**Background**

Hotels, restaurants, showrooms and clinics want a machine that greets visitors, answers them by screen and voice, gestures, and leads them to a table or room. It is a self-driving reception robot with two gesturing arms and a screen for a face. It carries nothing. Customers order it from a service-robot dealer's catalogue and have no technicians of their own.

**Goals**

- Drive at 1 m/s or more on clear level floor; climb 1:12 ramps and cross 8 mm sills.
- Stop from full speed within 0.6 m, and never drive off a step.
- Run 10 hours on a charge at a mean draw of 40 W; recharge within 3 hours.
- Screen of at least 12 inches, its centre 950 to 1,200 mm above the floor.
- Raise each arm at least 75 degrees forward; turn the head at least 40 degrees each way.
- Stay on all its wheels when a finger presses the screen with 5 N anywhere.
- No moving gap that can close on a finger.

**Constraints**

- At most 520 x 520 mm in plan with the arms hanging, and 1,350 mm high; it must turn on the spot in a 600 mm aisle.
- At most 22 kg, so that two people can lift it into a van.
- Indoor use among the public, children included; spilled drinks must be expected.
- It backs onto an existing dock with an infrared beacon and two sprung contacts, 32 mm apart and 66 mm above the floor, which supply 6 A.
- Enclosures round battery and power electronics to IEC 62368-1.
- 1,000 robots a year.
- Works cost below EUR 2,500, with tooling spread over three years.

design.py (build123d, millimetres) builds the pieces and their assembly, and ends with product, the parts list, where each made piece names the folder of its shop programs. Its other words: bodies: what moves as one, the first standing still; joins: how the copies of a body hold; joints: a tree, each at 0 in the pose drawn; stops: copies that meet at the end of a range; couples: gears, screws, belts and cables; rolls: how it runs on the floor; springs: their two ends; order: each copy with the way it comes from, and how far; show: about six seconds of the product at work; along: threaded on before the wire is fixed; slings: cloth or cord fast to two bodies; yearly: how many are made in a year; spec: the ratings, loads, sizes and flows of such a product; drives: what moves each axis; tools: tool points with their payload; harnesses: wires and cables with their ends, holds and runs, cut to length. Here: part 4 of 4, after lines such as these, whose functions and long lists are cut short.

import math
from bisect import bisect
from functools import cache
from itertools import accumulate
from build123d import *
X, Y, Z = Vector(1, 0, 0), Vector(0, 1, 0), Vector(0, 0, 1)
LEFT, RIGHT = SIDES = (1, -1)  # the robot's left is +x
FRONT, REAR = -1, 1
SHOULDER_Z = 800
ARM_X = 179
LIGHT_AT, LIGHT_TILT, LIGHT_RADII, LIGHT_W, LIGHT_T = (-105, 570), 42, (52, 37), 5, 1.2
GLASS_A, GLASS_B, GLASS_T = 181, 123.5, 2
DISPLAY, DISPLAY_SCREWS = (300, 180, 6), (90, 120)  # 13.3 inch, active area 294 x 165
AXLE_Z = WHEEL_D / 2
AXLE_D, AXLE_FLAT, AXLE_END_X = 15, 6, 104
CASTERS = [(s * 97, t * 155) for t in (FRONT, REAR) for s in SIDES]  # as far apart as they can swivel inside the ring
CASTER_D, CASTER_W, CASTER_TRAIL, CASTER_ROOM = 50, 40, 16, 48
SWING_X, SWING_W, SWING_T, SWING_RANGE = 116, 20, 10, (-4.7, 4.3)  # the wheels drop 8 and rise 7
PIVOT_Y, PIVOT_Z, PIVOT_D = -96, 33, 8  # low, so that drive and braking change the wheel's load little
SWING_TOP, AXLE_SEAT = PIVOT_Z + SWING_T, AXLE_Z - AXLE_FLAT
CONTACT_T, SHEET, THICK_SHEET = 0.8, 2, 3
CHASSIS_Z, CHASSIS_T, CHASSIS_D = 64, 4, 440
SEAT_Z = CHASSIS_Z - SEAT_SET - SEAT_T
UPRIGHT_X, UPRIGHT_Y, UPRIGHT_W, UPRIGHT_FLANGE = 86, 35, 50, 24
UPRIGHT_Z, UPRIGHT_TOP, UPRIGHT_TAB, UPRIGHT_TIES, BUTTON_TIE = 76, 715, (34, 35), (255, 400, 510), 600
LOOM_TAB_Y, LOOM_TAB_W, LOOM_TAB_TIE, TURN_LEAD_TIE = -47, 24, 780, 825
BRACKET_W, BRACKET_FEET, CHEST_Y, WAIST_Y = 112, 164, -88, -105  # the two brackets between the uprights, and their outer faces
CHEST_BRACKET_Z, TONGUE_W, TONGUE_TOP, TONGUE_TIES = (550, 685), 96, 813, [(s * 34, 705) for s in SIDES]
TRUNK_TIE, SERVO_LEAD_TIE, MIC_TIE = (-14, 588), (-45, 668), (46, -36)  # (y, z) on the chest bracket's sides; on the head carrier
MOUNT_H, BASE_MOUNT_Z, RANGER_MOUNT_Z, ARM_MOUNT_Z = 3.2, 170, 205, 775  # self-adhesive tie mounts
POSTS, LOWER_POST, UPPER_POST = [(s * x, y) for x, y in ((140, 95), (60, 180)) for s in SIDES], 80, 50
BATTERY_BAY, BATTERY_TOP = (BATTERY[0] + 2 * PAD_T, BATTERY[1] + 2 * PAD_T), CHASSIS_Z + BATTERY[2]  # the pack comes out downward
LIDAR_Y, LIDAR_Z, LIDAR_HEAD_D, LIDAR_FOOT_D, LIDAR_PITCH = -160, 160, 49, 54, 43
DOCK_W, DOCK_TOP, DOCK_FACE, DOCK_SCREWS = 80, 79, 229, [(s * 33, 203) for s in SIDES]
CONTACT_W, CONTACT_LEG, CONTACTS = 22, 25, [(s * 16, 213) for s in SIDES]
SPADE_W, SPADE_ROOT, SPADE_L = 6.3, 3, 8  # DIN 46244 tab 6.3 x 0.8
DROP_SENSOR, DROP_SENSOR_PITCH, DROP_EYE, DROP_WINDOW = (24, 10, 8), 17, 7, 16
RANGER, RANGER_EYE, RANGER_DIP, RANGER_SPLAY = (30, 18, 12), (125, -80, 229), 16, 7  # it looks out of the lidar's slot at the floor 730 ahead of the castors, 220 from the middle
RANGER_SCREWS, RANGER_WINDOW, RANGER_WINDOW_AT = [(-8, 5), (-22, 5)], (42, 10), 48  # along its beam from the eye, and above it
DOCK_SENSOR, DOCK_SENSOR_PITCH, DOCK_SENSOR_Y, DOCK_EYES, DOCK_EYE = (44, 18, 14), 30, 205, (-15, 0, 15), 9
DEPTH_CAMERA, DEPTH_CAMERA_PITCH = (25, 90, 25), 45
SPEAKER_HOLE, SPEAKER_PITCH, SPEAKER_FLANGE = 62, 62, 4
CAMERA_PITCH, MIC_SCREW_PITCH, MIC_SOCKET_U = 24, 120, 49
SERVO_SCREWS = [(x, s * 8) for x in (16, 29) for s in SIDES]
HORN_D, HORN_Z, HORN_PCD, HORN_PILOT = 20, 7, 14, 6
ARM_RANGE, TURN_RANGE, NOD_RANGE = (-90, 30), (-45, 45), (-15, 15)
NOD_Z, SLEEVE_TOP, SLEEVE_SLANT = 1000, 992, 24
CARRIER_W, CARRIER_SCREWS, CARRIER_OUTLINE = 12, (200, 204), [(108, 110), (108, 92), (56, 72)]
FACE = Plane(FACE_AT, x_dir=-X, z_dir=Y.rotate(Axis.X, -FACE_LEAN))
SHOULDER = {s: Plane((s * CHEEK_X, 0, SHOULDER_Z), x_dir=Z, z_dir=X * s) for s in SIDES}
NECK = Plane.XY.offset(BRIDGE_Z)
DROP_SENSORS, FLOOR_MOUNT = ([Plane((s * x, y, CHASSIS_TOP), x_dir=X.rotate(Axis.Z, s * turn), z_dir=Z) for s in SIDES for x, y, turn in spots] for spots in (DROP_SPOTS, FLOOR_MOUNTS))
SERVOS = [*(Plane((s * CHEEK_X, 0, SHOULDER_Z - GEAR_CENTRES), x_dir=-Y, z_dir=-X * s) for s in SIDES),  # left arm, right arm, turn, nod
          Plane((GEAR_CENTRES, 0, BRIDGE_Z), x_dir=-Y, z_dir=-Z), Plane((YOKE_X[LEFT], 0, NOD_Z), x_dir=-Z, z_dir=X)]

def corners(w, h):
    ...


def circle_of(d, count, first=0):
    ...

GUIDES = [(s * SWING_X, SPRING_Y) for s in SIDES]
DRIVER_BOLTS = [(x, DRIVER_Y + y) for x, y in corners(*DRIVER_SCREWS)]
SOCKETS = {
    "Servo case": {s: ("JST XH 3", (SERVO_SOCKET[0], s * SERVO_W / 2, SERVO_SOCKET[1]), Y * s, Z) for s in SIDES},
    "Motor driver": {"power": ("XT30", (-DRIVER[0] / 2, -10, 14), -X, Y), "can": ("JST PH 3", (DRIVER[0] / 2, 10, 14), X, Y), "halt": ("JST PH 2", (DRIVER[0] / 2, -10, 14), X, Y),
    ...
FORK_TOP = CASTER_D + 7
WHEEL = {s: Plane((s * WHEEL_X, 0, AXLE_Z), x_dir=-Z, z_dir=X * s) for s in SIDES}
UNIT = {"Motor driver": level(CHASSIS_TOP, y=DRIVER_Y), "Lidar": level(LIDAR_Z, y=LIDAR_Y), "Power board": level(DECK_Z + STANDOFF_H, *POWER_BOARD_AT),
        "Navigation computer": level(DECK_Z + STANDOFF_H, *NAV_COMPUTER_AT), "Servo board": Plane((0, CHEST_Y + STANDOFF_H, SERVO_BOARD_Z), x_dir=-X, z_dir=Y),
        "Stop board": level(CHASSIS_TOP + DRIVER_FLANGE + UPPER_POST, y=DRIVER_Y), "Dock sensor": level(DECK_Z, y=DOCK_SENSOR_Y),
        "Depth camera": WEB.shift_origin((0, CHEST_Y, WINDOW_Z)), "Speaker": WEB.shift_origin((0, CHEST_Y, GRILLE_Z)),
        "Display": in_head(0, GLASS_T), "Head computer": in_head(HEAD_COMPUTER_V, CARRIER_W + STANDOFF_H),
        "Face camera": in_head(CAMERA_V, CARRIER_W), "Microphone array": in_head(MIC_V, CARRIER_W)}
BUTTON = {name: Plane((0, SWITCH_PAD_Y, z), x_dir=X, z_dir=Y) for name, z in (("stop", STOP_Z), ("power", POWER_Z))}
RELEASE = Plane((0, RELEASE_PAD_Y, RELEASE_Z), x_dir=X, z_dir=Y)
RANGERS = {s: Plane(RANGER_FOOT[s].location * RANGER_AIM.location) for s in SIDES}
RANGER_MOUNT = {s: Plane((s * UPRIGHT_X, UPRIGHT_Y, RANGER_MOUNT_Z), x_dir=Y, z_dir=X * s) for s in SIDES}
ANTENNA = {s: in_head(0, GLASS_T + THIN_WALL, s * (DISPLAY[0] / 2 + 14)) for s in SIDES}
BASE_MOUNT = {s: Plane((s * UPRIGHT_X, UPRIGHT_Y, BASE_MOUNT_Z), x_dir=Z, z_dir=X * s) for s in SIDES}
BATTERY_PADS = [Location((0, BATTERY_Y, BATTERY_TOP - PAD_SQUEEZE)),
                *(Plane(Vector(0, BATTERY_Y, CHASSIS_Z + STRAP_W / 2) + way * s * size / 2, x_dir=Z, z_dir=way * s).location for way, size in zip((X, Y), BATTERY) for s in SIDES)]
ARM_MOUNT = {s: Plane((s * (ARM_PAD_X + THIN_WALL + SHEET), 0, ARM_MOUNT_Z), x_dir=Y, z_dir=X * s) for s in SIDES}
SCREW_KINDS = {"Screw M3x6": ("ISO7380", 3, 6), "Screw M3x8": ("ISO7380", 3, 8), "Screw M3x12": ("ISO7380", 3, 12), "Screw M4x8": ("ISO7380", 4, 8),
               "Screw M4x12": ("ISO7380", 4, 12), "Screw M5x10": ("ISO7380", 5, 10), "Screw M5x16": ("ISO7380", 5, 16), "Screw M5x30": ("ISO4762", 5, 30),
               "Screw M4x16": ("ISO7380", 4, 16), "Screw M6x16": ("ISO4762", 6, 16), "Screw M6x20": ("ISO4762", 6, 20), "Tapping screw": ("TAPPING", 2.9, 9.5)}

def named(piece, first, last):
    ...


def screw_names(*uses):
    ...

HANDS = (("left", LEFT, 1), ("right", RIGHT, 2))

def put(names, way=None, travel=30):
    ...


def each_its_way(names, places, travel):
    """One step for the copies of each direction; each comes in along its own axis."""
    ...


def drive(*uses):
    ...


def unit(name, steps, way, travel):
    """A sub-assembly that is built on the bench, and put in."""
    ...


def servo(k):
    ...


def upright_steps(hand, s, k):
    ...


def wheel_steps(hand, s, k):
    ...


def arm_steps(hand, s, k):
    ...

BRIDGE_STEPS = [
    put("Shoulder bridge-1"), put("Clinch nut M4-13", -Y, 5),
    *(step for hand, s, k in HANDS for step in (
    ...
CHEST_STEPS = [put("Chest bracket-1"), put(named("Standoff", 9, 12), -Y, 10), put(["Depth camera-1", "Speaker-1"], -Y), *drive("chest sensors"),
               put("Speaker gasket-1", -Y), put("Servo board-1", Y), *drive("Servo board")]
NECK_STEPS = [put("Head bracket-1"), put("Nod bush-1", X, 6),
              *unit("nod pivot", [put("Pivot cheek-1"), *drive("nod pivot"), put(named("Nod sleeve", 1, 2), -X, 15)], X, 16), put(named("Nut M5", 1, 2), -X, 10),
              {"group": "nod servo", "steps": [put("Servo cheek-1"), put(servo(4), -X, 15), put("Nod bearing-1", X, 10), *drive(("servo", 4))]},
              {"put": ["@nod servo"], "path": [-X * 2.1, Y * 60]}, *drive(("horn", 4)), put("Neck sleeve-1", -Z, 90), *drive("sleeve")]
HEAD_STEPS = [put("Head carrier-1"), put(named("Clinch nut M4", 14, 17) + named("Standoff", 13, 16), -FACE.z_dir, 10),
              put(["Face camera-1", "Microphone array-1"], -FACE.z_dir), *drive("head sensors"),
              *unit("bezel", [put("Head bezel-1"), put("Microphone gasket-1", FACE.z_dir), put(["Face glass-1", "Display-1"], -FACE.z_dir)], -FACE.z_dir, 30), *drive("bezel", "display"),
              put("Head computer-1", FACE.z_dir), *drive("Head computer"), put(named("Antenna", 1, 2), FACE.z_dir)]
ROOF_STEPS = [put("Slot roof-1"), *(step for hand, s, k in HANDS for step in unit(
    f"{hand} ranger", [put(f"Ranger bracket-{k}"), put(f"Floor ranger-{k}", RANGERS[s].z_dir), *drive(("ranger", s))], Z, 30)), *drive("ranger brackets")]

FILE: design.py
ORDER = [
    put("Chassis plate-1"),
    put(named("Chassis rail", 1, 2), -Z), put(named("Countersunk screw", 1, 6), Z), put(named("Nut M4", 1, 6), -Z, 15),
    put(named("Upright foot", 1, 2), Z), *drive("feet", "rails"), put(named("Nut M6", 1, 6), -Z, 15),
    *(step for hand in HANDS for step in upright_steps(*hand)), *drive("uprights"), put(named("Tie mount", 3, 6), -Y),
    *(step for hand in HANDS for step in wheel_steps(*hand)), *drive("pivot blocks", "spring guides"),
    put("Axle beam-1", -Z), *drive("beam"), put(named("Preload screw", 1, 4), Z, 12),
    *(put([f"Caster {part}-{k}" for part in ("stem", "fork", "wheels")], -Z) for k in range(1, 5)), put(named("Nut M8", 1, 4), Z, 15),
    put(named("Drop sensor", 1, 8), Z), *drive("drop sensors"), put(named("Tie mount", 7, 14), Z),
    put("Motor driver-1", Z), put(named("Upper post", 5, 8), Z, 12), put("Stop board-1", Z), *drive("Stop board"), put("Battery strap-1", Z), *drive("strap"),
    *unit("lidar", [put("Lidar bracket-1"), put("Lidar-1", Z), *drive("lidar")], Z, 30), *drive("lidar bracket"),
    put("Contact carrier-1", Z), *drive("contact carrier"), put(named("Charging contact", 1, 2), Z), *drive("contacts"),
    put(named("Lower post", 1, 4), Z, 12),
    *unit("deck", [put("Electronics deck-1"), put(named("Standoff", 1, 8), -Z, 10), put(["Power board-1", "Navigation computer-1"], Z), *drive("Power board", "Navigation computer"),
                   put("Dock sensor-1", -Z), *drive("dock sensor")], Z, 30),
    put(named("Upper post", 1, 4), Z, 12),
    put("Base ring-1", -Z, 70), *drive("ring"), put("Base shell-1", Z, 680), *drive("base shell"), *unit("roof", ROOF_STEPS, Z, 30), *drive("roof"),
    *unit("shoulder bridge", BRIDGE_STEPS, Z, 65), *(put(named("Spring pin", 2 * k - 1, 2 * k), X * s, 10) for _, s, k in HANDS), *drive("bridge"),
    put("Waist bracket-1", -Y), *unit("chest", CHEST_STEPS, -Y, 30), *drive("brackets"),
    *(step for hand in HANDS for step in arm_steps(*hand)),
    *unit("neck", NECK_STEPS, Z, 20), *drive("yoke"), put("Chin bellows-1", -Y),
    *unit("face", HEAD_STEPS, -FACE.z_dir, 30), *drive("head bracket"), put("Head shell-1", FACE.z_dir, 100), *drive("head shell"),
    *unit("front", [put("Front shell-1"), put(["Chest panel-1", "Front band-1", "Sensor window-1"], -Y, 140), *drive(("panels", FRONT))], -Y, 210), *drive("front shell"),
    *unit("pack", [put("Battery-1"), *each_its_way(named("Battery pad", 1, 5), BATTERY_PADS, 10)], -Z, 80), put("Battery tray-1", -Z), *drive("tray"),
    *unit("back", [put("Rear shell-1"), put(["Back panel-1", "Back band-1", "Stop button-1", "Power button-1", "Release button-1"], Y, 130), *drive(("panels", REAR)),
                   put(["Stop button nut-1", "Power button nut-1", "Release button nut-1"], -Y, 40)], Y, 210), *drive("rear shell"),
]


# ---------------------------------------------------------------- Wiring
# VBAT        25.9 V, 12 A   battery to power board J1; charged at 6 A from the contacts through J3, a fuse, a diode and a shunt
# VDRIVE      25.9 V, 8 A    fuse, J2, stop board with relays K1 and K2 in series, to the motor driver
# +12V_SERVO  12 V, 4.8 A    fuse, the power board's relay K1 and soft-start switch Q1 in series, converter U1, J4, trunk, servo board
# VON         25.9 V, 1.7 A  fuse, J6, trunk, power button and back; feeds the stop board and the two converters below
# +12V        12 V, 1.8 A    converter U2, J4, trunk, servo board: its controller, the arm lights and the head computer
# +5V         5 V, 2.4 A     converter U3, J5, navigation computer, which feeds lidar, depth camera and dock sensor
# Hub motors: Hall sensors and encoder on the motor driver, the phases by way of the stop board. The driver is commanded over CAN;
# it starts at 1 m/s2 and stops at 1.5 m/s2, which keeps all castors down and asks a friction of 0.3 of the floor.
# Servos with their encoders: servo board J3 to J6, 1.2 A each. Arm lights: servo board J7 and J8. All serial lines of the navigation computer work at 3.3 V.
# Floor sensors: two rangers and eight drop sensors on stop board J10 and J11, 0.24 A from its own 5 V. Each conducts only while it sees the floor;
# when one opens, the stop board itself opens the driver's quick-stop input within 0.05 s, and then lets the robot only creep away from that side.
# Speed limits: 1.2 m/s only ahead, over floor that the rangers have just swept (0.54 m to stop, 0.73 m seen); 0.5 m/s on ramps, and in bends over floor that
# the depth camera has seen; 0.2 m/s astern and everywhere else (23 mm to stop, 31 mm seen by the drop sensors at the worst angle).
# Stop button: one contact opens HALT, and with it the quick-stop input, which stops the robot in 0.8 s and 0.48 m. The other takes RUN from all relays and from Q1:
# the servos' supply drops at once, the wheels' after 1.2 s. The computers stay on, and the relays close again only after a reset on the screen.
# Stopped, switched off or flat, relays K3 and K4 short the motors' windings through the release button: on a ramp of 1:12 the robot then creeps at about 0.1 m/s.
# While that button is held the short is open and the robot wheels freely, with or without a battery.
# The stop board reports stop, stuck switches of both supplies, drops, dock contact, charging current and pack voltage to the navigation computer.

def socket(copy, plane, name, **more):
    plug, at, out, row = SOCKETS[copy.rsplit("-", 1)[0]][name]
    out, row = (plane.from_local_coords(way) - plane.origin for way in (out, row))
    return {"on": copy, "by": plug, "at": plane.from_local_coords(at), "out": out, "row": row, **more}


def port(name, its_socket, **more):
    return socket(f"{name}-1", UNIT[name], its_socket, **more)


def header(board, reference, **more):
    return {"board": board, "ref": reference, **more}


def wires(a, b, size, amps, *cores, insulation="silicone"):
    """Cores are (net, colour) on pins 1, 2, ... of both ends, or (net, colour, pin, pin)."""
    return [[net, f"{a}.{(pins or [k])[0]}", f"{b}.{(pins or [k])[-1]}", f"{size} {insulation} {colour}", amps] for k, (net, colour, *pins) in enumerate(cores, 1)]


def screened(a, b, amps, cores):
    """Two twisted pairs under a screen, with cores thin enough for GH contacts."""
    return {"kind": "4x0.08 screened twisted-pair robot cable", "d": 3, "from": a, "to": b, "cores": [[net, str(k), str(k), colour, amps] for k, (net, colour) in enumerate(cores, 1)]}


def harness(name, after, ends, runs, holds=None, **conductors):
    return {"name": name, "after": after, "ends": ends, "holds": holds or {}, "runs": runs, **conductors}


def covered(cover, *via):
    return {"via": via, "cover": cover}


def tie(copy, face, out, bundle, along=Z):
    """A cable tie that draws a bundle of this size onto a face."""
    return {"tie": copy, "at": Vector(face) + out * bundle / 2, "along": along}


def mount_tie(k, plane, bundle):
    return tie(f"Tie mount-{k}", plane.offset(MOUNT_H).origin, plane.z_dir, bundle, plane.y_dir)


def riser_ties(s, k, bundle, branch):
    """Up the inside of an upright, and into the chest bracket."""
    return {**{f"t{j}": tie(f"Upright-{k}", (s * (UPRIGHT_X - SHEET), UPRIGHT_Y, z), -X * s, bundle) for j, z in enumerate(UPRIGHT_TIES, 1)},
            "chest": tie("Chest bracket-1", (s * (BRACKET_W / 2 - SHEET), *TRUNK_TIE), -X * s, branch, Y)}


def head_spot(u, v, w):
    return FACE.from_local_coords((u, v, w))


POWER, STOP, SERVO_BUS = "Power board-1", "Stop board-1", "Servo board-1"
ANY_SOCKET, ANY_USB = "not keyed: the like sockets are wired in parallel, so any serves", "not keyed: both are USB ports, so either serves"
BY_GENDER, BY_LABEL = "the board's inlet has pins, its outlet sockets", "a printed sleeve behind the plug names its socket"
SERVO_CORES = ("GND", "black"), ("+12V_SERVO", "red"), ("BUS", "white")
NETWORK_CORES = ("TX+", "white"), ("TX-", "orange"), ("RX+", "yellow"), ("RX-", "green")  # 100 ohm pairs; the screen ends on pin 5 at each computer
ENCODER_CORES = ("+5V_ENCODER", "red"), ("GND", "black"), ("HALL_U", "yellow"), ("HALL_V", "green"), ("HALL_W", "blue"), ("A", "white"), ("B", "grey")
USB_CORES = ("+5V_USB", "red"), ("D-", "white"), ("D+", "green"), ("GND", "black")
SERIAL_CORES = ("GND", "black"), ("COMMAND", "yellow"), ("REPLY", "green")
LINK_CORES = (("GND", "black"), ("VON", "orange"), ("RUN", "blue"), ("SERVO_COIL", "violet"), ("HALT", "white"), ("DOCKED", "yellow"), ("CHARGE", "green"),
              ("SERVO_ENABLE", "brown"), ("SERVO_SENSE1", "grey"), ("SERVO_SENSE2", "pink"))
RELEASE_CORES = [(f"{net}{k}", colour) for k in (1, 2) for net, colour in (("SHORT_A", "yellow"), ("V", "green"), ("SHORT_B", "blue"))]
FLOOR_ENDS = "front", "front corner", "rear corner", "rear", "ranger"
HARNESSES = [
    harness("Battery lead", "Battery-1", {"pack": {"on": "Battery-1", "by": "lead", "at": (-36, 44, BATTERY_TOP), "out": Z, "row": X, "pitch": 4.5}, "board": header(POWER, "J1")},
            [["pack", 140, (-35, 45, 195), (-28, 64, 216), "board"]], wires=wires("pack", "board", "AWG14", 12, ("GND", "black"), ("VBAT", "red"))),
    harness("Charging", "@deck", {**{f"c{k}": {"on": f"Charging contact-{k}", "by": "spade 6.3", "at": (x, DOCK_FACE - CONTACT_LEG, DOCK_TOP + SPADE_ROOT), "out": Z, "row": X}
                                     for k, (x, _) in enumerate(CONTACTS, 1)}, "board": header(POWER, "J3")},
            [["c1", 85, (4, 200, 120), "fork"], ["c2", 50, "fork"], covered("sleeve", "fork", 110, (-38, 197, 165), (-26, 175, 192), "board")],
            {"fork": {"at": (-38, 198, 132), "along": Z}}, wires=wires("c1", "board", "AWG18", 6, ("DOCK", "red", 1, 2)) + wires("c2", "board", "AWG18", 6, ("DOCK_RETURN", "black", 1, 1))),
    harness("Drive supply", "@deck", {"board": header(POWER, "J2"), "link": header(POWER, "J7"), "relays": header(STOP, "J1", keyed=BY_GENDER), "control": header(STOP, "J3")},
            [["board", 115, (-60, 78, 205), (-88, 66, 185), "tie"], ["link", 65, (-82, 78, 185), "tie"], covered("braid", "tie", 60, "fork"),
             ["fork", 90, (-66, -66, 168), "relays"], ["fork", 165, (-72, -72, 176), (-18, -112, 162), "control"]],
            {"tie": mount_tie(4, BASE_MOUNT[RIGHT], 7.2), "fork": {"at": (-88, -24, 168), "along": Y}},
            wires=wires("board", "relays", "AWG16", 8, ("GND", "black"), ("DRIVE_FUSED", "red")) + wires("link", "control", "AWG26", 0.1, *LINK_CORES)),
    harness("Driver lead", "Stop board-1", {"board": header(STOP, "J2", keyed=BY_GENDER), "driver": port("Motor driver", "power")},
            [["board", 145, (-72, -100, 160), (-106, -98, 133), (-104, -96, 92), "driver"]], wires=wires("board", "driver", "AWG16", 8, ("GND", "black"), ("VDRIVE", "red"))),
    harness("Halt lead", "Stop board-1", {"board": header(STOP, "J5"), "driver": port("Motor driver", "halt")},
            [covered("twisted", "board", 105, (82, -96, 145), (98, -96, 110), "driver")], wires=wires("board", "driver", "AWG26", 0.01, ("QUICK_STOP", "white"), ("GND", "black"))),
    harness("Computer supply", "@deck", {"board": header(POWER, "J5"), "computer": port("Navigation computer", "power")},
            [["board", 85, (-8, 140, 190), "computer"]], wires=wires("board", "computer", "AWG22", 2.4, ("+5V", "red"), ("GND", "black"))),
    harness("CAN", "@deck", {"computer": port("Navigation computer", "can"), "base": port("Navigation computer", "base"), "driver": port("Motor driver", "can", keyed=BY_LABEL),
                             "reports": header(STOP, "J4", keyed=BY_LABEL)},
            [covered("twisted", "computer", 115, (100, 110, 188), "tie"), ["base", 90, (100, 95, 180), "tie"],
             covered("twisted", "tie", 135, (86, -35, 158), "post", 62, (92, -66, 80), "driver"), covered("twisted", "tie", 140, (82, -60, 158), "reports")],
            {"tie": mount_tie(3, BASE_MOUNT[LEFT], 3.2), "post": tie("Upper post-5", Vector(*DRIVER_BOLTS[0], 106) + X * 4.6, X, 2.3)},
            wires=wires("computer", "driver", "AWG26", 0.1, ("GND", "black"), ("CAN_H", "yellow"), ("CAN_L", "green")) + wires("base", "reports", "AWG26", 0.05, *SERIAL_CORES, insulation="PTFE")),
    harness("Dock sensor", "@deck", {"computer": port("Navigation computer", "dock"), "sensor": port("Dock sensor", "serial")},
            [covered("twisted", "computer", 125, (42, 172, 186), (44, 202, 160), "sensor")], wires=wires("computer", "sensor", "AWG26", 0.05, ("+5V", "red"), *SERIAL_CORES)),
    harness("Lidar", "@deck", {"computer": port("Navigation computer", "lidar"), "lidar": port("Lidar", "serial")},
            [covered("twisted", "computer", 260, (16, 90, 182), (8, 20, 165), (0, -80, 168), "lidar")],
            wires=wires("computer", "lidar", "AWG26", 0.4, ("+5V", "red"), ("LIDAR_TX", "yellow"), ("LIDAR_RX", "green"), ("GND", "black"))),
    harness("Trunk", "@chest", {"power": header(POWER, "J4"), "keys": header(POWER, "J6"), "servos": header(SERVO_BUS, "J1"),
                                **{f"{name} button": socket(f"{name.title()} button-1", BUTTON[name], "contact") for name in BUTTON}},
            [["power", 85, (-100, 92, 200), "foot"], ["keys", 75, (-92, 78, 195), "foot"],
             covered("braid", "foot", 80, (-54, 50, 222), "t1", 148, "t2", 112, "t3", 120, (-56, 28, 565), "chest", 62, "servos"),
             covered("braid", "t3", 93, "t4"), covered("twisted", "t4", 420, (-60, 30, 622), (-30, 40, 500), (-15, 30, 440), (0, 30, 520), "power button"),  # with these loops the rear shell can stand beside the robot
             covered("twisted", "t4", 440, (-60, 18, 640), (-22, 8, 540), (10, 10, 480), (30, 20, 540), (10, 25, 615), "stop button")],
            {"foot": {"at": (-62, 76, 222), "along": (1, -1, 0)}, **riser_ties(RIGHT, 2, 7.6, 5.6), "t4": tie("Upright-2", (SHEET - UPRIGHT_X, UPRIGHT_Y, BUTTON_TIE), X, 5.4)},
            wires=wires("power", "servos", "AWG22", 1.8, ("GND", "black"), ("+12V", "yellow")) + wires("power", "servos", "AWG18", 4.8, ("GND", "black", 3), ("+12V_SERVO", "red", 4))
            + wires("keys", "power button", "AWG22", 1.7, ("VKEY", "red"), ("VON", "orange"))
            + wires("keys", "stop button", "AWG22", 0.1, ("VON", "orange", 3, 1), ("RUN", "blue", 4, 2), ("HALT", "white", 5, 3), ("GND", "black", 6, 4))),

    # On the outside of the right upright, whose web keeps it from the trunk; the button's contacts join pins 1, 2, 3 and pins 4, 5, 6
    harness("Wheel release", "@chest", {"board": header(STOP, "J12", after="@deck"), "button": socket("Release button-1", RELEASE, "contact")},
            [covered("braid", "board", 230, (-12, -40, 172), (-36, 16, 185), (-60, -2, 222), (-88, 6, 228), "t1", 148, "t2", 112, "t3", 93, "t4",
                     380, (-90, 58, 628), (-68, 70, 636), (-40, 55, 650), (-10, 10, 670), (36, 0, 695), (34, 4, 755), (2, 14, 780), "button")],
            {f"t{j}": tie("Upright-2", (-UPRIGHT_X, UPRIGHT_Y, z), -X, 6.6) for j, z in enumerate((*UPRIGHT_TIES, BUTTON_TIE), 1)},
            wires=wires("board", "button", "AWG20", 1.1, *RELEASE_CORES)),
    harness("Data", "@chest", {"serial": port("Navigation computer", "serial"), "lan": port("Navigation computer", "lan"), "usb": port("Navigation computer", "camera"),
                               "commands": header(SERVO_BUS, "J2"), "network": header(SERVO_BUS, "J10", keyed=ANY_SOCKET), "camera": port("Depth camera", "usb")},
            [covered("twisted", "serial", 130, (48, 70, 200), (55, 40, 220), "t1"), ["lan", 145, (70, 78, 195), (52, 60, 205), (58, 38, 225), "t1"],
             ["usb", 125, (58, 78, 215), (50, 50, 225), "t1"], covered("braid", "t1", 148, "t2", 112, "t3", 120, (56, 28, 565), "chest"), covered("twisted", "chest", 80, "commands"),
             ["chest", 70, "network"], ["t3", 275, (50, 25, 545), (20, -30, 490), (0, -80, 490), "camera"]], riser_ties(LEFT, 1, 6.2, 4.6),
            wires=wires("serial", "commands", "AWG26", 0.05, *SERIAL_CORES, insulation="PTFE"),
            cables=[screened("lan", "network", 0.05, NETWORK_CORES), {"kind": "USB cable", "d": 3.5, "from": "usb", "to": "camera", "amps": 0.4}]),
    harness("Turn servo lead", "@chest", {"board": header(SERVO_BUS, "J5", keyed=ANY_SOCKET), "servo": socket("Servo case-3", SERVOS[2], LEFT)},
            [covered("sleeve", "board", 205, (26, -52, 680), (26, -56, 770), "tie", 100, (14, -54, 865), (24, -36, 890), "servo")],
            {"tie": tie("Shoulder bridge-1", (0, LOOM_TAB_Y - THICK_SHEET, TURN_LEAD_TIE), -Y, 4.2)}, wires=wires("board", "servo", "AWG22", 1.2, *SERVO_CORES)),
    # Plugged into the nod servo and tied to the head bracket on the bench, before the sleeve goes on; its tail is dropped through the spindle ahead of the yoke
    harness("Neck", screw_names(("horn", 4))[-1],
            {"nod bus": header(SERVO_BUS, "J6", keyed=ANY_SOCKET, after="@neck"), "supply": header(SERVO_BUS, "J9", after="@neck"), "network": header(SERVO_BUS, "J11", after="@neck"),
             "speaker": port("Speaker", "coil", after="@neck"), "nod": socket("Servo case-4", SERVOS[3], LEFT),
             **{end: port("Head computer", name, after="@face") for end, name in (("power", "power"), ("lan", "lan"), ("audio", "speaker"))}},
            [["nod bus", 55, "fork"], ["supply", 70, (12, -45, 645), "fork"], ["network", 100, (22, -42, 630), "fork"],
             covered("sleeve", "fork", 100, "bridge", 175, (0, -20, 812), (0, 0, 843), (0, 0, 900), "over", 165, (0, -22, 965), (0, -20, 1020), "head"),
             ["speaker", 40, "bridge"], ["over", 65, (-5, 24, 955), "nod"],
             ["head", 60, head_spot(-10, 24, 42), "power"], ["head", 165, head_spot(24, 36, 42), head_spot(24, 62, 72), head_spot(2, 44, 72), "lan"], ["head", 60, head_spot(10, 24, 42), "audio"]],
            {"fork": {"at": (12, -42, 685), "along": Z}, "bridge": {**tie("Shoulder bridge-1", (0, LOOM_TAB_Y, LOOM_TAB_TIE), Y, 6.6), "after": "@neck"}, "over": {"at": (0, 0, 930), "along": Z},
             "head": tie("Head bracket-1", head_spot(0, 0, CARRIER_W + SHEET + THICK_SHEET), FACE.z_dir, 5.8, FACE.y_dir)},
            wires=wires("nod bus", "nod", "AWG22", 1.2, *SERVO_CORES) + wires("supply", "power", "AWG22", 1.5, ("+12V", "yellow"), ("GND", "black"))
            + wires("speaker", "audio", "AWG24", 1.1, ("SPEAKER+", "violet"), ("SPEAKER-", "grey")), cables=[screened("network", "lan", 0.05, NETWORK_CORES)]),
    harness("Display", "Head computer-1", {"computer": port("Head computer", "display"), "display": port("Display", "signal")}, [["computer", 50, "display"]],
            cables=[{"kind": "FFC 40-way 0.5 pitch", "d": 0.3, "from": "computer", "to": "display", "amps": 0.4}]),
    harness("Face camera", "Head computer-1", {"computer": port("Head computer", "camera", keyed=ANY_USB), "camera": port("Face camera", "usb")},
            [covered("twisted", "computer", 42, head_spot(0, 92, 38), "camera")], wires=wires("computer", "camera", "AWG28", 0.2, *USB_CORES, insulation="PTFE")),
    harness("Microphones", "Head computer-1", {"computer": port("Head computer", "microphones", keyed=ANY_USB), "array": port("Microphone array", "usb")},
            [["computer", 105, head_spot(40, 15, 50), "tie", 95, head_spot(MIC_SOCKET_U, -84, 40), "array"]],
            {"tie": tie("Head carrier-1", head_spot(*MIC_TIE, CARRIER_W + SHEET), FACE.z_dir, 3, FACE.y_dir)}, cables=[screened("computer", "array", 0.1, USB_CORES)]),
]
for hand, s, k in HANDS:
    side, phases = hand.title(), [(f"{phase}{k}", colour) for phase, colour in zip("UVW", ("yellow", "green", "blue"))]
    HARNESSES += [
        harness(f"{side} motor lead", "Stop board-1", {"motor": {"on": f"Hub motor stator-{k}", "by": "lead", "at": (s * AXLE_END_X, 0, AXLE_Z), "out": -X * s, "row": Y, "pitch": 0.8},
                                                         "phases": header(STOP, f"J{5 + k}", keyed=ANY_SOCKET), "encoder": port("Motor driver", ("encoder", s))},
                [covered("sleeve", "motor", 34, "fork"), ["fork", 160, (s * 60, -12, 105), (s * 68, -32, 152), "phases"], ["fork", 88, (s * 38, -8, 84), "encoder"]], {"fork": {"at": (s * 72, -2, 77), "along": -X * s}},
                wires=wires("motor", "phases", "AWG18", 5, *phases)
                + wires("motor", "encoder", "AWG28", 0.05, *((*core, pin + 3, pin) for pin, core in enumerate(ENCODER_CORES, 1)))),
        harness(f"{side} phase lead", "Stop board-1", {"board": header(STOP, f"J{7 + k}", keyed=ANY_SOCKET), "driver": port("Motor driver", ("phases", s), keyed=BY_LABEL)},
                [["board", 145, (s * 50, -42, 154), (s * 48, -16, 115), "driver"]], wires=wires("board", "driver", "AWG18", 5, *phases)),
        harness(f"{side} floor sensors", "@lidar",
                {"board": header(STOP, f"J{9 + k}", keyed=BY_LABEL), "ranger": socket(f"Floor ranger-{k}", RANGERS[s], "signal", keyed=BY_LABEL, after="@roof"),
                 **{end: socket(f"Drop sensor-{j + 1}", DROP_SENSORS[j], "signal", keyed=BY_LABEL) for j, end in enumerate(FLOOR_ENDS[:4], 4 * k - 4)}},
                [["board", 45, "fork"], covered("twisted", "fork", 150, (s * 92, -152, 142), (s * 70, -202, 118), "front"),
                 covered("sleeve", "fork", 105, (s * 102, -126, 110), "t1", 118, (s * 176, -102, 76), "t2", 102, "t3"),
                 covered("twisted", "t1", 70, (s * 146, -124, 100), "front corner"), covered("twisted", "t3", 125, (s * 186, 96, 92), (s * 164, 128, 104), "rear corner"),
                 covered("twisted", "t3", 150, (s * 180, 100, 74), (s * 140, 130, 74), "t4", 115, (s * 80, 192, 92), (s * 54, 200, 104), "rear"),
                 covered("twisted", "fork", 200, (s * 106, -100, 162), (s * 110, -20, 172), (s * 104, 26, 180), "upright", 135, (s * 104, 14, 238), "ranger")],
                {"fork": {"at": (s * 74, -124, 156), "along": X * s}, "upright": mount_tie(4 + k, RANGER_MOUNT[s], 2),
                 **{f"t{j}": mount_tie(4 * k + 2 + j, FLOOR_MOUNT[4 * k - 5 + j], bundle) for j, bundle in enumerate((4, 3.4, 3.4, 2), 1)}},
                wires=[wire for j, end in enumerate(FLOOR_ENDS) for wire in wires(
                    "board", end, "AWG28", 0.07, ("+5V", "red", 3 * j + 1, 1), ("GND", "black", 3 * j + 2, 2), (f"FLOOR{k}{j + 1}", "white", 3 * j + 3, 3), insulation="PTFE")]),
        harness(f"{side} servo lead", "@chest", {"board": header(SERVO_BUS, f"J{2 + k}", keyed=ANY_SOCKET), "servo": socket(f"Servo case-{k}", SERVOS[k - 1], -s)},
                [covered("sleeve", "board", 60, "tie", 115, (s * 62, -42, 698), (s * 100, -28, 705), "servo")],
                {"tie": tie("Chest bracket-1", (s * (BRACKET_W / 2 - SHEET), *SERVO_LEAD_TIE), -X * s, 4.2)}, wires=wires("board", "servo", "AWG22", 1.2, *SERVO_CORES)),
        harness(f"{side} arm light", f"Tie mount-{k}", {"board": header(SERVO_BUS, f"J{6 + k}", after=f"Shoulder circlip-{2 * k - 1}", keyed="not keyed: a swap only exchanges the two lights"),
                                                        "lamps": header(f"Light board-{k}", "J1")},
                [covered("sleeve", "board", 90, "chest", 290, (s * 42, -50, 755), (s * 48, -8, 790), (s * 64, 0, SHOULDER_Z), (s * 169, 0, SHOULDER_Z), (s * 177, 0, 790), "arm",
                         82, (s * 170, -18, 745), "tape", 135, (s * 178, -45, 655), "lamps")],
                {"chest": {**tie("Chest bracket-1", (TONGUE_TIES[k - 1][0], CHEST_Y + SHEET, TONGUE_TIES[k - 1][1]), Y, 2.8), "after": f"Shoulder circlip-{2 * k - 1}"},
                 "arm": mount_tie(k, ARM_MOUNT[s], 2.8), "tape": {"by": "tape", "on": f"{side} inner arm-1", "at": (s * 158, -28, 705), "along": Z}},
                wires=wires("board", "lamps", "AWG26", 0.12, ("LIGHT+", "red"), (f"LIGHT{k}>LIGHT-", "black"))),
        harness(f"Antenna {k}", f"Antenna-{k}", {"computer": port("Head computer", s, exit=FACE.x_dir * s),
                                                 "antenna": {"on": f"Antenna-{k}", "by": "lead", "at": ANTENNA[s].from_local_coords((0, 20, 1.7)), "out": FACE.y_dir}},
                [["computer", 100, head_spot(s * 80, 74, 20), "tape", 70, "antenna"]],
                {"tape": {"by": "tape", "on": "Display-1", "at": head_spot(s * 130, 66, GLASS_T + DISPLAY[2] + 0.6), "along": X}},
                cables=[{"kind": "coax", "d": 1.1, "from": "computer", "to": "antenna"}]),
    ]


# ---------------------------------------------------------------- Product

WHITE, BLACK, ALUMINIUM = "#f4f4f4 plastic", "#161616 plastic", "aluminium"
MADE = {
    ("ABS", WHITE): ["Left inner arm", "Left outer arm", "Right inner arm", "Right outer arm", "Neck sleeve", "Head bezel", "Head shell"],
    ("ABS", BLACK): ["Chest panel", "Back panel", "Front band", "Back band", "Shoulder hub"],
    ("ABS V0", WHITE): ["Base shell", "Slot roof", "Front shell", "Rear shell"],  # round the pack and the power boards, as IEC 62368-1 asks
    ("ABS V0", BLACK): ["Base ring", "Contact carrier"],
    ("PC", "#2ff0f0 plastic"): ["Left light ring", "Right light ring"],  # clear, with a frosted face
    ("fabric", "black rubber"): ["Chin bellows"],  # coated on both sides, so that its cut edges don't fray
    ("acrylic", BLACK): ["Sensor window"],  # passes infrared
    ("PA6", "#d9d2b8 plastic"): ["Servo gear"],
    ("acetal (POM)", "white plastic"): ["Shoulder gear", "Neck gear", "Nod bearing"],
    ("aluminium 5052-H32", ALUMINIUM): ["Chassis plate", "Upright", "Shoulder bridge", "Waist bracket", "Chest bracket", "Lidar bracket", "Battery strap",
                                        "Battery tray", "Electronics deck", "Head bracket", "Head carrier", "Ranger bracket"],
    ("aluminium 6061-T6", ALUMINIUM): ["Swing arm", "Axle cap", "Pivot block", "Shoulder housing", "Neck housing", "Axle beam", "Chassis rail"],
    ("mild steel S235", "zinc steel"): ["Upright foot", "Arm plate", "Pivot cheek", "Servo cheek"],
    ("free-cutting steel 11SMnPb30", "blackened steel"): ["Pivot pin", "Spring guide", "Shoulder shaft", "Neck spindle"],
    ("spring steel", "blackened steel"): ["Wheel spring"],
    ("brass C260", "nickel"): ["Charging contact"],
    ("foam", "dark grey plastic"): ["Battery pad", "Speaker gasket", "Microphone gasket"],
    ("FR4", "green plastic"): ["Power board", "Stop board", "Servo board", "Light board"],
}
PITCH = {3: 0.5, 4: 0.7, 8: 1.25, 19: 1, 22: 1}


def threads(d, spots, z0, z1, male=False):
    return [{"male": male, "d": d, "pitch": PITCH[d], "from": [*at, z0], "to": [*at, z1]} for at in spots]


def bought(name, finish, grams, **more):
    return {"bought": name, "finish": finish, "grams": grams, **more}


HUB_MOTOR = "5.5 inch brushless hub servo motor 24 V 100 W with Hall sensors, 1024 line encoder and tyre"
CASTER = "twin-wheel swivel castor 50 mm with M8 stem"
SERVO = "bus servo 12 V, 345:1 steel gears, 12 bit magnetic encoder, 4.9 N m at stall, limited to 1.2 A"
STOP_BUTTON, POWER_BUTTON = "emergency stop switch 22 mm, latching, 2 NC, 30 V 3 A", "latching push switch 19 mm, 36 V 5 A"
SCREEN = "13.3 inch display 1920 x 1080, eDP, 4 W, optically bonded to a cover glass 362 x 247 x 2 with laminated capacitive touch sensor"
MIDDLE = [(0, 0)]
BOUGHT = {
    "Hub motor stator": bought(HUB_MOTOR, "steel", 900), "Hub motor rotor": bought(HUB_MOTOR, "dark grey paint", 600),
    "Tyre": bought(HUB_MOTOR, "#5c5c5c plastic", 220, material="rubber NR"),
    "Caster stem": bought(CASTER, "zinc steel", 22, threads=threads(8, MIDDLE, CHASSIS_Z, CHASSIS_Z + 15, True)),
    "Caster fork": bought(CASTER, "zinc steel", 40), "Caster wheels": bought(CASTER, "#858585 plastic", 50),
    "Servo case": bought(SERVO, BLACK, 68, threads=threads(3, SERVO_SCREWS, 0, -7)),
    "Servo horn": bought(SERVO, ALUMINIUM, 6, threads=threads(3, circle_of(HORN_PCD, 4, 45), HORN_Z, THICK_SHEET + 0.2)),
    "Battery": bought("lithium-ion battery pack 7S6P 25.9 V 15 Ah with protection board, thermistor and 20 A fuse", "blue plastic", 2150),
    "Motor driver": bought("dual hub servo motor driver 24 V 2 x 10 A, CAN, with quick-stop input", "dark grey paint", 350),
    "Drop sensor": bought("narrow-beam infrared floor distance sensor 20 to 150 mm, open-collector output, 5 V 0.06 W", BLACK, 4,
                          threads=threads(3, [(s * DROP_SENSOR_PITCH / 2, 0) for s in SIDES], 0, 5)),
    "Floor ranger": bought("time-of-flight distance sensor 0.2 to 8 m, 2 degree beam, 100 Hz, open-collector window output, 5 V 0.35 W", BLACK, 8,
                           threads=threads(3, RANGER_SCREWS, -RANGER[2] / 2, 5 - RANGER[2] / 2)),
    "Dock sensor": bought("docking sensor with two infrared beacon receivers and a 2 m ranger, 5 V 0.2 W", BLACK, 12,
                          threads=threads(3, [(s * DOCK_SENSOR_PITCH / 2, 0) for s in SIDES], 0, -5)),
    "Lidar": bought("360 degree lidar 40 m, 5 V 2 W", BLACK, 105, threads=threads(3, corners(LIDAR_PITCH, LIDAR_PITCH), 0, 6)),
    "Navigation computer": bought("single-board computer 5 V 8 W with heat sink, CAN and six-axis inertial sensor", "#1d4d3a plastic", 110),
    "Head computer": bought("Android single-board computer 12 V 8 W with heat sink, radio and audio amplifier", "#1d4d3a plastic", 80),
    "Display": bought(SCREEN, "dark grey paint", 340, threads=threads(3, corners(*DISPLAY_SCREWS), CARRIER_W - GLASS_T, CARRIER_W - GLASS_T - 5)),
    "Face glass": bought(SCREEN, "#111111 paint", 405, material="glass"),  # clear before display and camera
    "Face camera": bought("USB camera module 8 MP, 5 V 1 W", BLACK, 6, threads=threads(3, [(s * CAMERA_PITCH / 2, 0) for s in SIDES], 0, -5)),
    "Microphone array": bought("USB linear array of four microphones, 5 V 0.5 W", "green plastic", 14, threads=threads(3, [(s * MIC_SCREW_PITCH / 2, 0) for s in SIDES], 0, -5)),
    "Depth camera": bought("USB infrared depth camera 90 x 25 x 25, 5 V 2 W", "grey paint", 72, threads=threads(3, [(0, s * DEPTH_CAMERA_PITCH / 2) for s in SIDES], 0, 5)),
    "Speaker": bought("loudspeaker 70 mm, 4 ohm 5 W", BLACK, 120, threads=threads(3, corners(SPEAKER_PITCH, SPEAKER_PITCH), 0, SPEAKER_FLANGE)),
    "Antenna": bought("self-adhesive antenna 2.4 and 5 GHz", BLACK, 1),
    "Tie mount": bought("self-adhesive cable tie mount 12.5 x 12.5", "white plastic", 0.3, material="PA6"),
    "Stop button": bought(STOP_BUTTON, "red plastic", 38, threads=threads(22, MIDDLE, 0, -14, True)),
    "Stop button nut": bought("panel nut M22x1", BLACK, 2, threads=threads(22, MIDDLE, 0, 5)),
    "Release button": bought("spring-return push switch 22 mm, 4 NC, 30 V 5 A", "stainless steel", 30, threads=threads(22, MIDDLE, 0, -14, True)),
    "Release button nut": bought("panel nut M22x1", BLACK, 2, threads=threads(22, MIDDLE, 0, 5)),
    "Power button": bought(POWER_BUTTON, "stainless steel", 20, threads=threads(19, MIDDLE, 0, -14, True)),
    "Power button nut": bought("panel nut M19x1", "stainless steel", 5, threads=threads(19, MIDDLE, 0, 4)),
    **{name: bought(f"hexagon standoff M4 x {length}, male and female, aluminium", ALUMINIUM, round(0.15 * length),
                    threads=threads(4, MIDDLE, 0, -8, True) + threads(4, MIDDLE, length, length - 10)) for name, length in (("Lower post", LOWER_POST), ("Upper post", UPPER_POST))},
    "Pivot bush": bought("flanged plain bush 8 x 10 x 10", "dark grey plastic", 0.6, material="PA6"),
    "Spring seat": bought("large washer ISO 7093 8.4 x 24 x 2", "zinc steel", 6),
    "Preload screw": {"bought": "ISO4026 M4x8"}, "Countersunk screw": {"bought": "ISO10642 M4x16"}, "Nut M4": {"bought": "ISO10511 M4"},
    "Bump stop": bought("rubber sleeve 7.7 x 13 x 14", "black rubber", 1.6, material="rubber NR"),
    "Rebound stop": bought("rubber washer 7.7 x 18 x 3", "black rubber", 1, material="rubber NR"),
    "Shoulder bearing outer": {"bought": "BEARING 6802"}, "Shoulder bearing inner": {"bought": "BEARING 6802"},
    "Neck bearing outer": {"bought": "BEARING 6805"}, "Neck bearing inner": {"bought": "BEARING 6805"},
    "Nod bush": bought("flanged plain bush 8 x 10 x 4", "dark grey plastic", 0.3, material="PA6"),
    "Nod sleeve": bought("hardened and ground steel sleeve 5.2 x 8 e8 x 5", "steel", 1.1),
    "Neck spacer": bought("steel bearing spacer sleeve 25 x 28 x 31", "steel", 29),
    "Spring pin": bought("slotted spring pin ISO 8752 4 x 8", "blackened steel", 0.5, material="spring steel"),
    "Well plug": bought("silicone hole plug 7.9 x 5", WHITE, 0.3, material="silicone"),
    "Shoulder circlip": bought("circlip DIN 471 15 x 1", "blackened steel", 0.7, material="spring steel", flexible=True),
    "Neck circlip": bought("circlip DIN 471 25 x 1.2", "blackened steel", 1.9, material="spring steel", flexible=True),
    "E-clip": {"bought": "DIN6799 6"}, "Stop pin": bought("hardened dowel pin ISO 8734 6 x 16", "steel", 3.5),
    "Clinch nut M4": {"bought": "CLINCH M4"}, "Clinch nut M5": {"bought": "CLINCH M5"}, "Standoff": {"bought": "STANDOFF M3x8"},
    "Nut M8": {"bought": "ISO7040 M8"}, "Nut M6": {"bought": "ISO7040 M6"}, "Nut M5": {"bought": "ISO7040 M5"},
    **{name: {"bought": f"{standard} {'' if standard == 'TAPPING' else 'M'}{d}x{length}"} for name, (standard, d, length) in SCREW_KINDS.items()},
}


def hinge(name, parent, body, at, axis, travel=None, **more):
    return {"name": name, "type": "hinge", "on": parent, "moves": body, "at": at, "axis": axis, **({"range": travel} if travel else {}), **more}


BODIES = {
    "frame": ["Chassis plate-1"],
    "neck": ["Neck spindle-1", "Neck gear-1", *named("Neck bearing inner", 1, 2), *named("Neck circlip", 1, 2), "Pivot cheek-1", "Servo cheek-1", "Neck sleeve-1", "Servo case-4",
             "Neck spacer-1", "Chin bellows-1", "Nod bearing-1", *named("Nod sleeve", 1, 2), *named("Nut M5", 1, 2), *screw_names("yoke", "sleeve", "nod pivot", ("servo", 4))],
    "axle": ["Axle beam-1", *screw_names("beam")],
    "turn pinion": ["Servo horn-3", "Servo gear-3", *screw_names(("horn", 3))],
    "head": ["Head bracket-1", "Servo horn-4", "Nod bush-1", "Head carrier-1", "Head bezel-1", "Head shell-1", "Face glass-1", "Display-1", "Head computer-1",
             "Face camera-1", "Microphone array-1", "Microphone gasket-1", *named("Antenna", 1, 2), *named("Clinch nut M4", 14, 17), *named("Standoff", 13, 16),
             *screw_names(("horn", 4), "display", "head sensors", "Head computer", "bezel", "head bracket", "head shell")],
}
JOINTS = [hinge("head turn", "frame", "neck", NECK.origin, Z, TURN_RANGE), hinge("turn servo", "frame", "turn pinion", SERVOS[2].origin, Z),
          hinge("head nod", "neck", "head", (0, 0, NOD_Z), X, NOD_RANGE),
          hinge("suspension", "frame", "axle", (0, PIVOT_Y, PIVOT_Z), X, SWING_RANGE, lifted=True)]
STOPS = [{"joint": joint, "at": end, "between": pair} for joint, travel, pair in (
    ("head turn", TURN_RANGE, ["Neck spindle-1", "Stop pin-3"]), ("head nod", NOD_RANGE, ["Head bracket-1", "Nod sleeve-2"])) for end in travel]
COUPLES = [{"follows": "turn servo", "drive": "head turn", "ratio": -1, "between": ["Servo gear-3", "Neck gear-1"]}]
SERVO_RATING = {"rated": 1.5, "peak": 2.1, "brake": False}  # the peak is set by the current limit
DRIVES = [{"joint": "head turn", "by": servo(3), "speed": 60, **SERVO_RATING}, {"joint": "head nod", "by": servo(4), "speed": 30, **SERVO_RATING}]
JOINS = [
    *([nut, f"Upright-{k}", "press"] for k in (1, 2) for nut in named("Clinch nut M4", 6 * k - 5, 6 * k) + named("Clinch nut M5", 5 * k - 4, 5 * k)),
    ["Clinch nut M4-13", "Shoulder bridge-1", "press"], *([nut, "Head carrier-1", "press"] for nut in named("Clinch nut M4", 14, 17) + named("Standoff", 13, 16)),
    *([standoff, "Electronics deck-1", "press"] for standoff in named("Standoff", 1, 8)), *([standoff, "Chest bracket-1", "press"] for standoff in named("Standoff", 9, 12)),
    *([part, "Neck housing-1", "press"] for part in (*named("Neck bearing outer", 1, 2), "Stop pin-3")), ["Nod bush-1", "Head bracket-1", "press"],
    # Every "glue" is double-sided tape or a self-adhesive back
    ["Face glass-1", "Head bezel-1", "glue"], ["Sensor window-1", "Front shell-1", "glue"], ["Speaker gasket-1", "Speaker-1", "glue"], ["Microphone gasket-1", "Head bezel-1", "glue"],
    ["Front band-1", "Front shell-1", "glue"], ["Back band-1", "Rear shell-1", "glue"],  # along the whole of both legs; the two screws place the band
    ["Chin bellows-1", "Neck sleeve-1", "glue"], ["Chin bellows-1", "Head bezel-1", "glue"],  # over the whole of both flanges
    *([pad, "Battery-1", "glue"] for pad in named("Battery pad", 1, 5)), *([mount, "Chassis plate-1", "glue"] for mount in named("Tie mount", 7, 14)),
    *([antenna, "Head bezel-1", "glue"] for antenna in named("Antenna", 1, 2)),
]
for hand, s, k in HANDS:
    side = hand.title()
    BODIES["axle"] += [f"Swing arm-{k}", f"Axle cap-{k}", f"Hub motor stator-{k}", *named("Pivot bush", 2 * k - 1, 2 * k), *screw_names(("cap", s))]
    BODIES[f"{hand} wheel"] = [f"Hub motor rotor-{k}", f"Tyre-{k}"]
    BODIES[f"{hand} arm"] = [f"Shoulder shaft-{k}", f"Shoulder gear-{k}", f"Shoulder hub-{k}", *named("Shoulder bearing inner", 2 * k - 1, 2 * k),
                             *named("Shoulder circlip", 2 * k - 1, 2 * k), f"{side} inner arm-1", f"{side} outer arm-1", f"{side} light ring-1", f"Light board-{k}",
                             f"Arm plate-{k}", f"Tie mount-{k}", *named("Well plug", 4 * k - 3, 4 * k), *screw_names(("hub", s), ("light board", s), ("arm", s))]
    BODIES[f"{hand} pinion"] = [f"Servo horn-{k}", f"Servo gear-{k}", *screw_names(("horn", k))]
    JOINTS += [hinge(f"{hand} wheel", "axle", f"{hand} wheel", WHEEL[s].origin, X),
               hinge(f"{hand} shoulder", "frame", f"{hand} arm", SHOULDER[s].origin, X, ARM_RANGE),
               hinge(f"{hand} servo", "frame", f"{hand} pinion", SERVOS[k - 1].origin, X)]
    STOPS += [{"joint": f"{hand} shoulder", "at": end, "between": [f"Shoulder shaft-{k}", f"Stop pin-{k}"]} for end in ARM_RANGE]
    STOPS += [{"joint": "suspension", "at": end, "between": [f"Swing arm-{k}", f"{stop} stop-{k}"]} for end, stop in zip(SWING_RANGE, ("Rebound", "Bump"))]
    COUPLES.append({"follows": f"{hand} servo", "drive": f"{hand} shoulder", "ratio": -1, "between": [f"Servo gear-{k}", f"Shoulder gear-{k}"]})
    DRIVES += [{"joint": f"{hand} shoulder", "by": servo(k), "speed": 90, **SERVO_RATING},
               {"joint": f"{hand} wheel", "by": [f"Hub motor stator-{k}", f"Hub motor rotor-{k}"], "rated": 2.5, "peak": 5, "speed": 984, "brake": False}]  # 5 A and 10 A; 1.2 m/s
    JOINS += [[ring, f"Shoulder housing-{k}", "press"] for ring in named("Shoulder bearing outer", 2 * k - 1, 2 * k)]
    JOINS += [[f"Pivot pin-{k}", f"Pivot block-{k}", "press"], *([pin, sheet, "press"] for pin in named("Spring pin", 2 * k - 1, 2 * k) for sheet in ("Shoulder bridge-1", f"Upright-{k}"))]
    JOINS += [[plug, f"{side} inner arm-1", "press"] for plug in named("Well plug", 4 * k - 3, 4 * k)]
    JOINS += [[f"Stop pin-{k}", f"Shoulder housing-{k}", "press"], *([f"{stop} stop-{k}", f"Spring guide-{k}", "press"] for stop in ("Bump", "Rebound")),
              [f"{side} light ring-1", f"{side} outer arm-1", "glue"], [f"Tie mount-{k}", f"Arm plate-{k}", "glue"], *([f"Tie mount-{k + j}", f"Upright-{k}", "glue"] for j in (2, 4)),
              *([bush, f"Swing arm-{k}", "press"] for bush in named("Pivot bush", 2 * k - 1, 2 * k))]
for k, (x, y) in enumerate(CASTERS, 1):
    BODIES[f"caster fork {k}"], BODIES[f"caster wheels {k}"] = [f"Caster fork-{k}"], [f"Caster wheels-{k}"]
    JOINTS += [hinge(f"caster swivel {k}", "frame", f"caster fork {k}", (x, y, FORK_TOP), Z),
               hinge(f"caster axle {k}", f"caster fork {k}", f"caster wheels {k}", (x, y + CASTER_TRAIL, CASTER_D / 2), X)]

product = {
    "name": "Timo reception robot",
    "yearly": 1000,
    "pieces": {**{name: {"folder": name.lower().replace(" ", "_"), "material": material, "finish": finish} for (material, finish), names in MADE.items() for name in names}, **BOUGHT},
    "bodies": BODIES,
    "joins": JOINS,
    "joints": JOINTS,
    "stops": STOPS,
    "couples": COUPLES,
    "drives": DRIVES,
    "tools": [{"on": f"{hand.title()} outer arm-1", "at": (s * ARM_X, *LIGHT_AT), "payload_kg": 0} for hand, s, _ in HANDS],  # the arms only gesture
    "springs": [{"copy": f"Wheel spring-{k}", "from": ["axle", (*at, SWING_TOP)], "to": ["frame", (*at, SEAT_Z)]} for k, at in enumerate(GUIDES, 1)],
    "slings": [["Chin bellows-1", "neck", "head"]],  # fast to both, it folds between them
    "rolls": {"along": -Y, "wheels": [[f"{hand} wheel", f"Tyre-{k}"] for hand, _, k in HANDS] + [[f"caster axle {k}", f"Caster wheels-{k}"] for k in range(1, 5)]},
    "harnesses": HARNESSES,
    "order": ORDER,
    "show": [{"light": True, "seconds": 0.3},
             {"move": {"roll": 400, "left shoulder": 20, "right shoulder": -25}, "seconds": 1.6},
             {"move": {"head nod": 14, "left shoulder": 0, "right shoulder": -85}, "seconds": 1},
             {"move": {"head nod": -8, "head turn": 40, "left shoulder": -80, "right shoulder": 0}, "seconds": 1.2},
             {"move": {"head nod": 0, "head turn": -30, "left shoulder": -40}, "seconds": 1.2},
             {"move": {"roll": 700, "head turn": 0, "left shoulder": 0}, "seconds": 1.4}],
    "spec": {"size": [460, 460, 1200], "grams": 19000, "volts": 25.9, "watts": 40, "run_hours": 10},
}
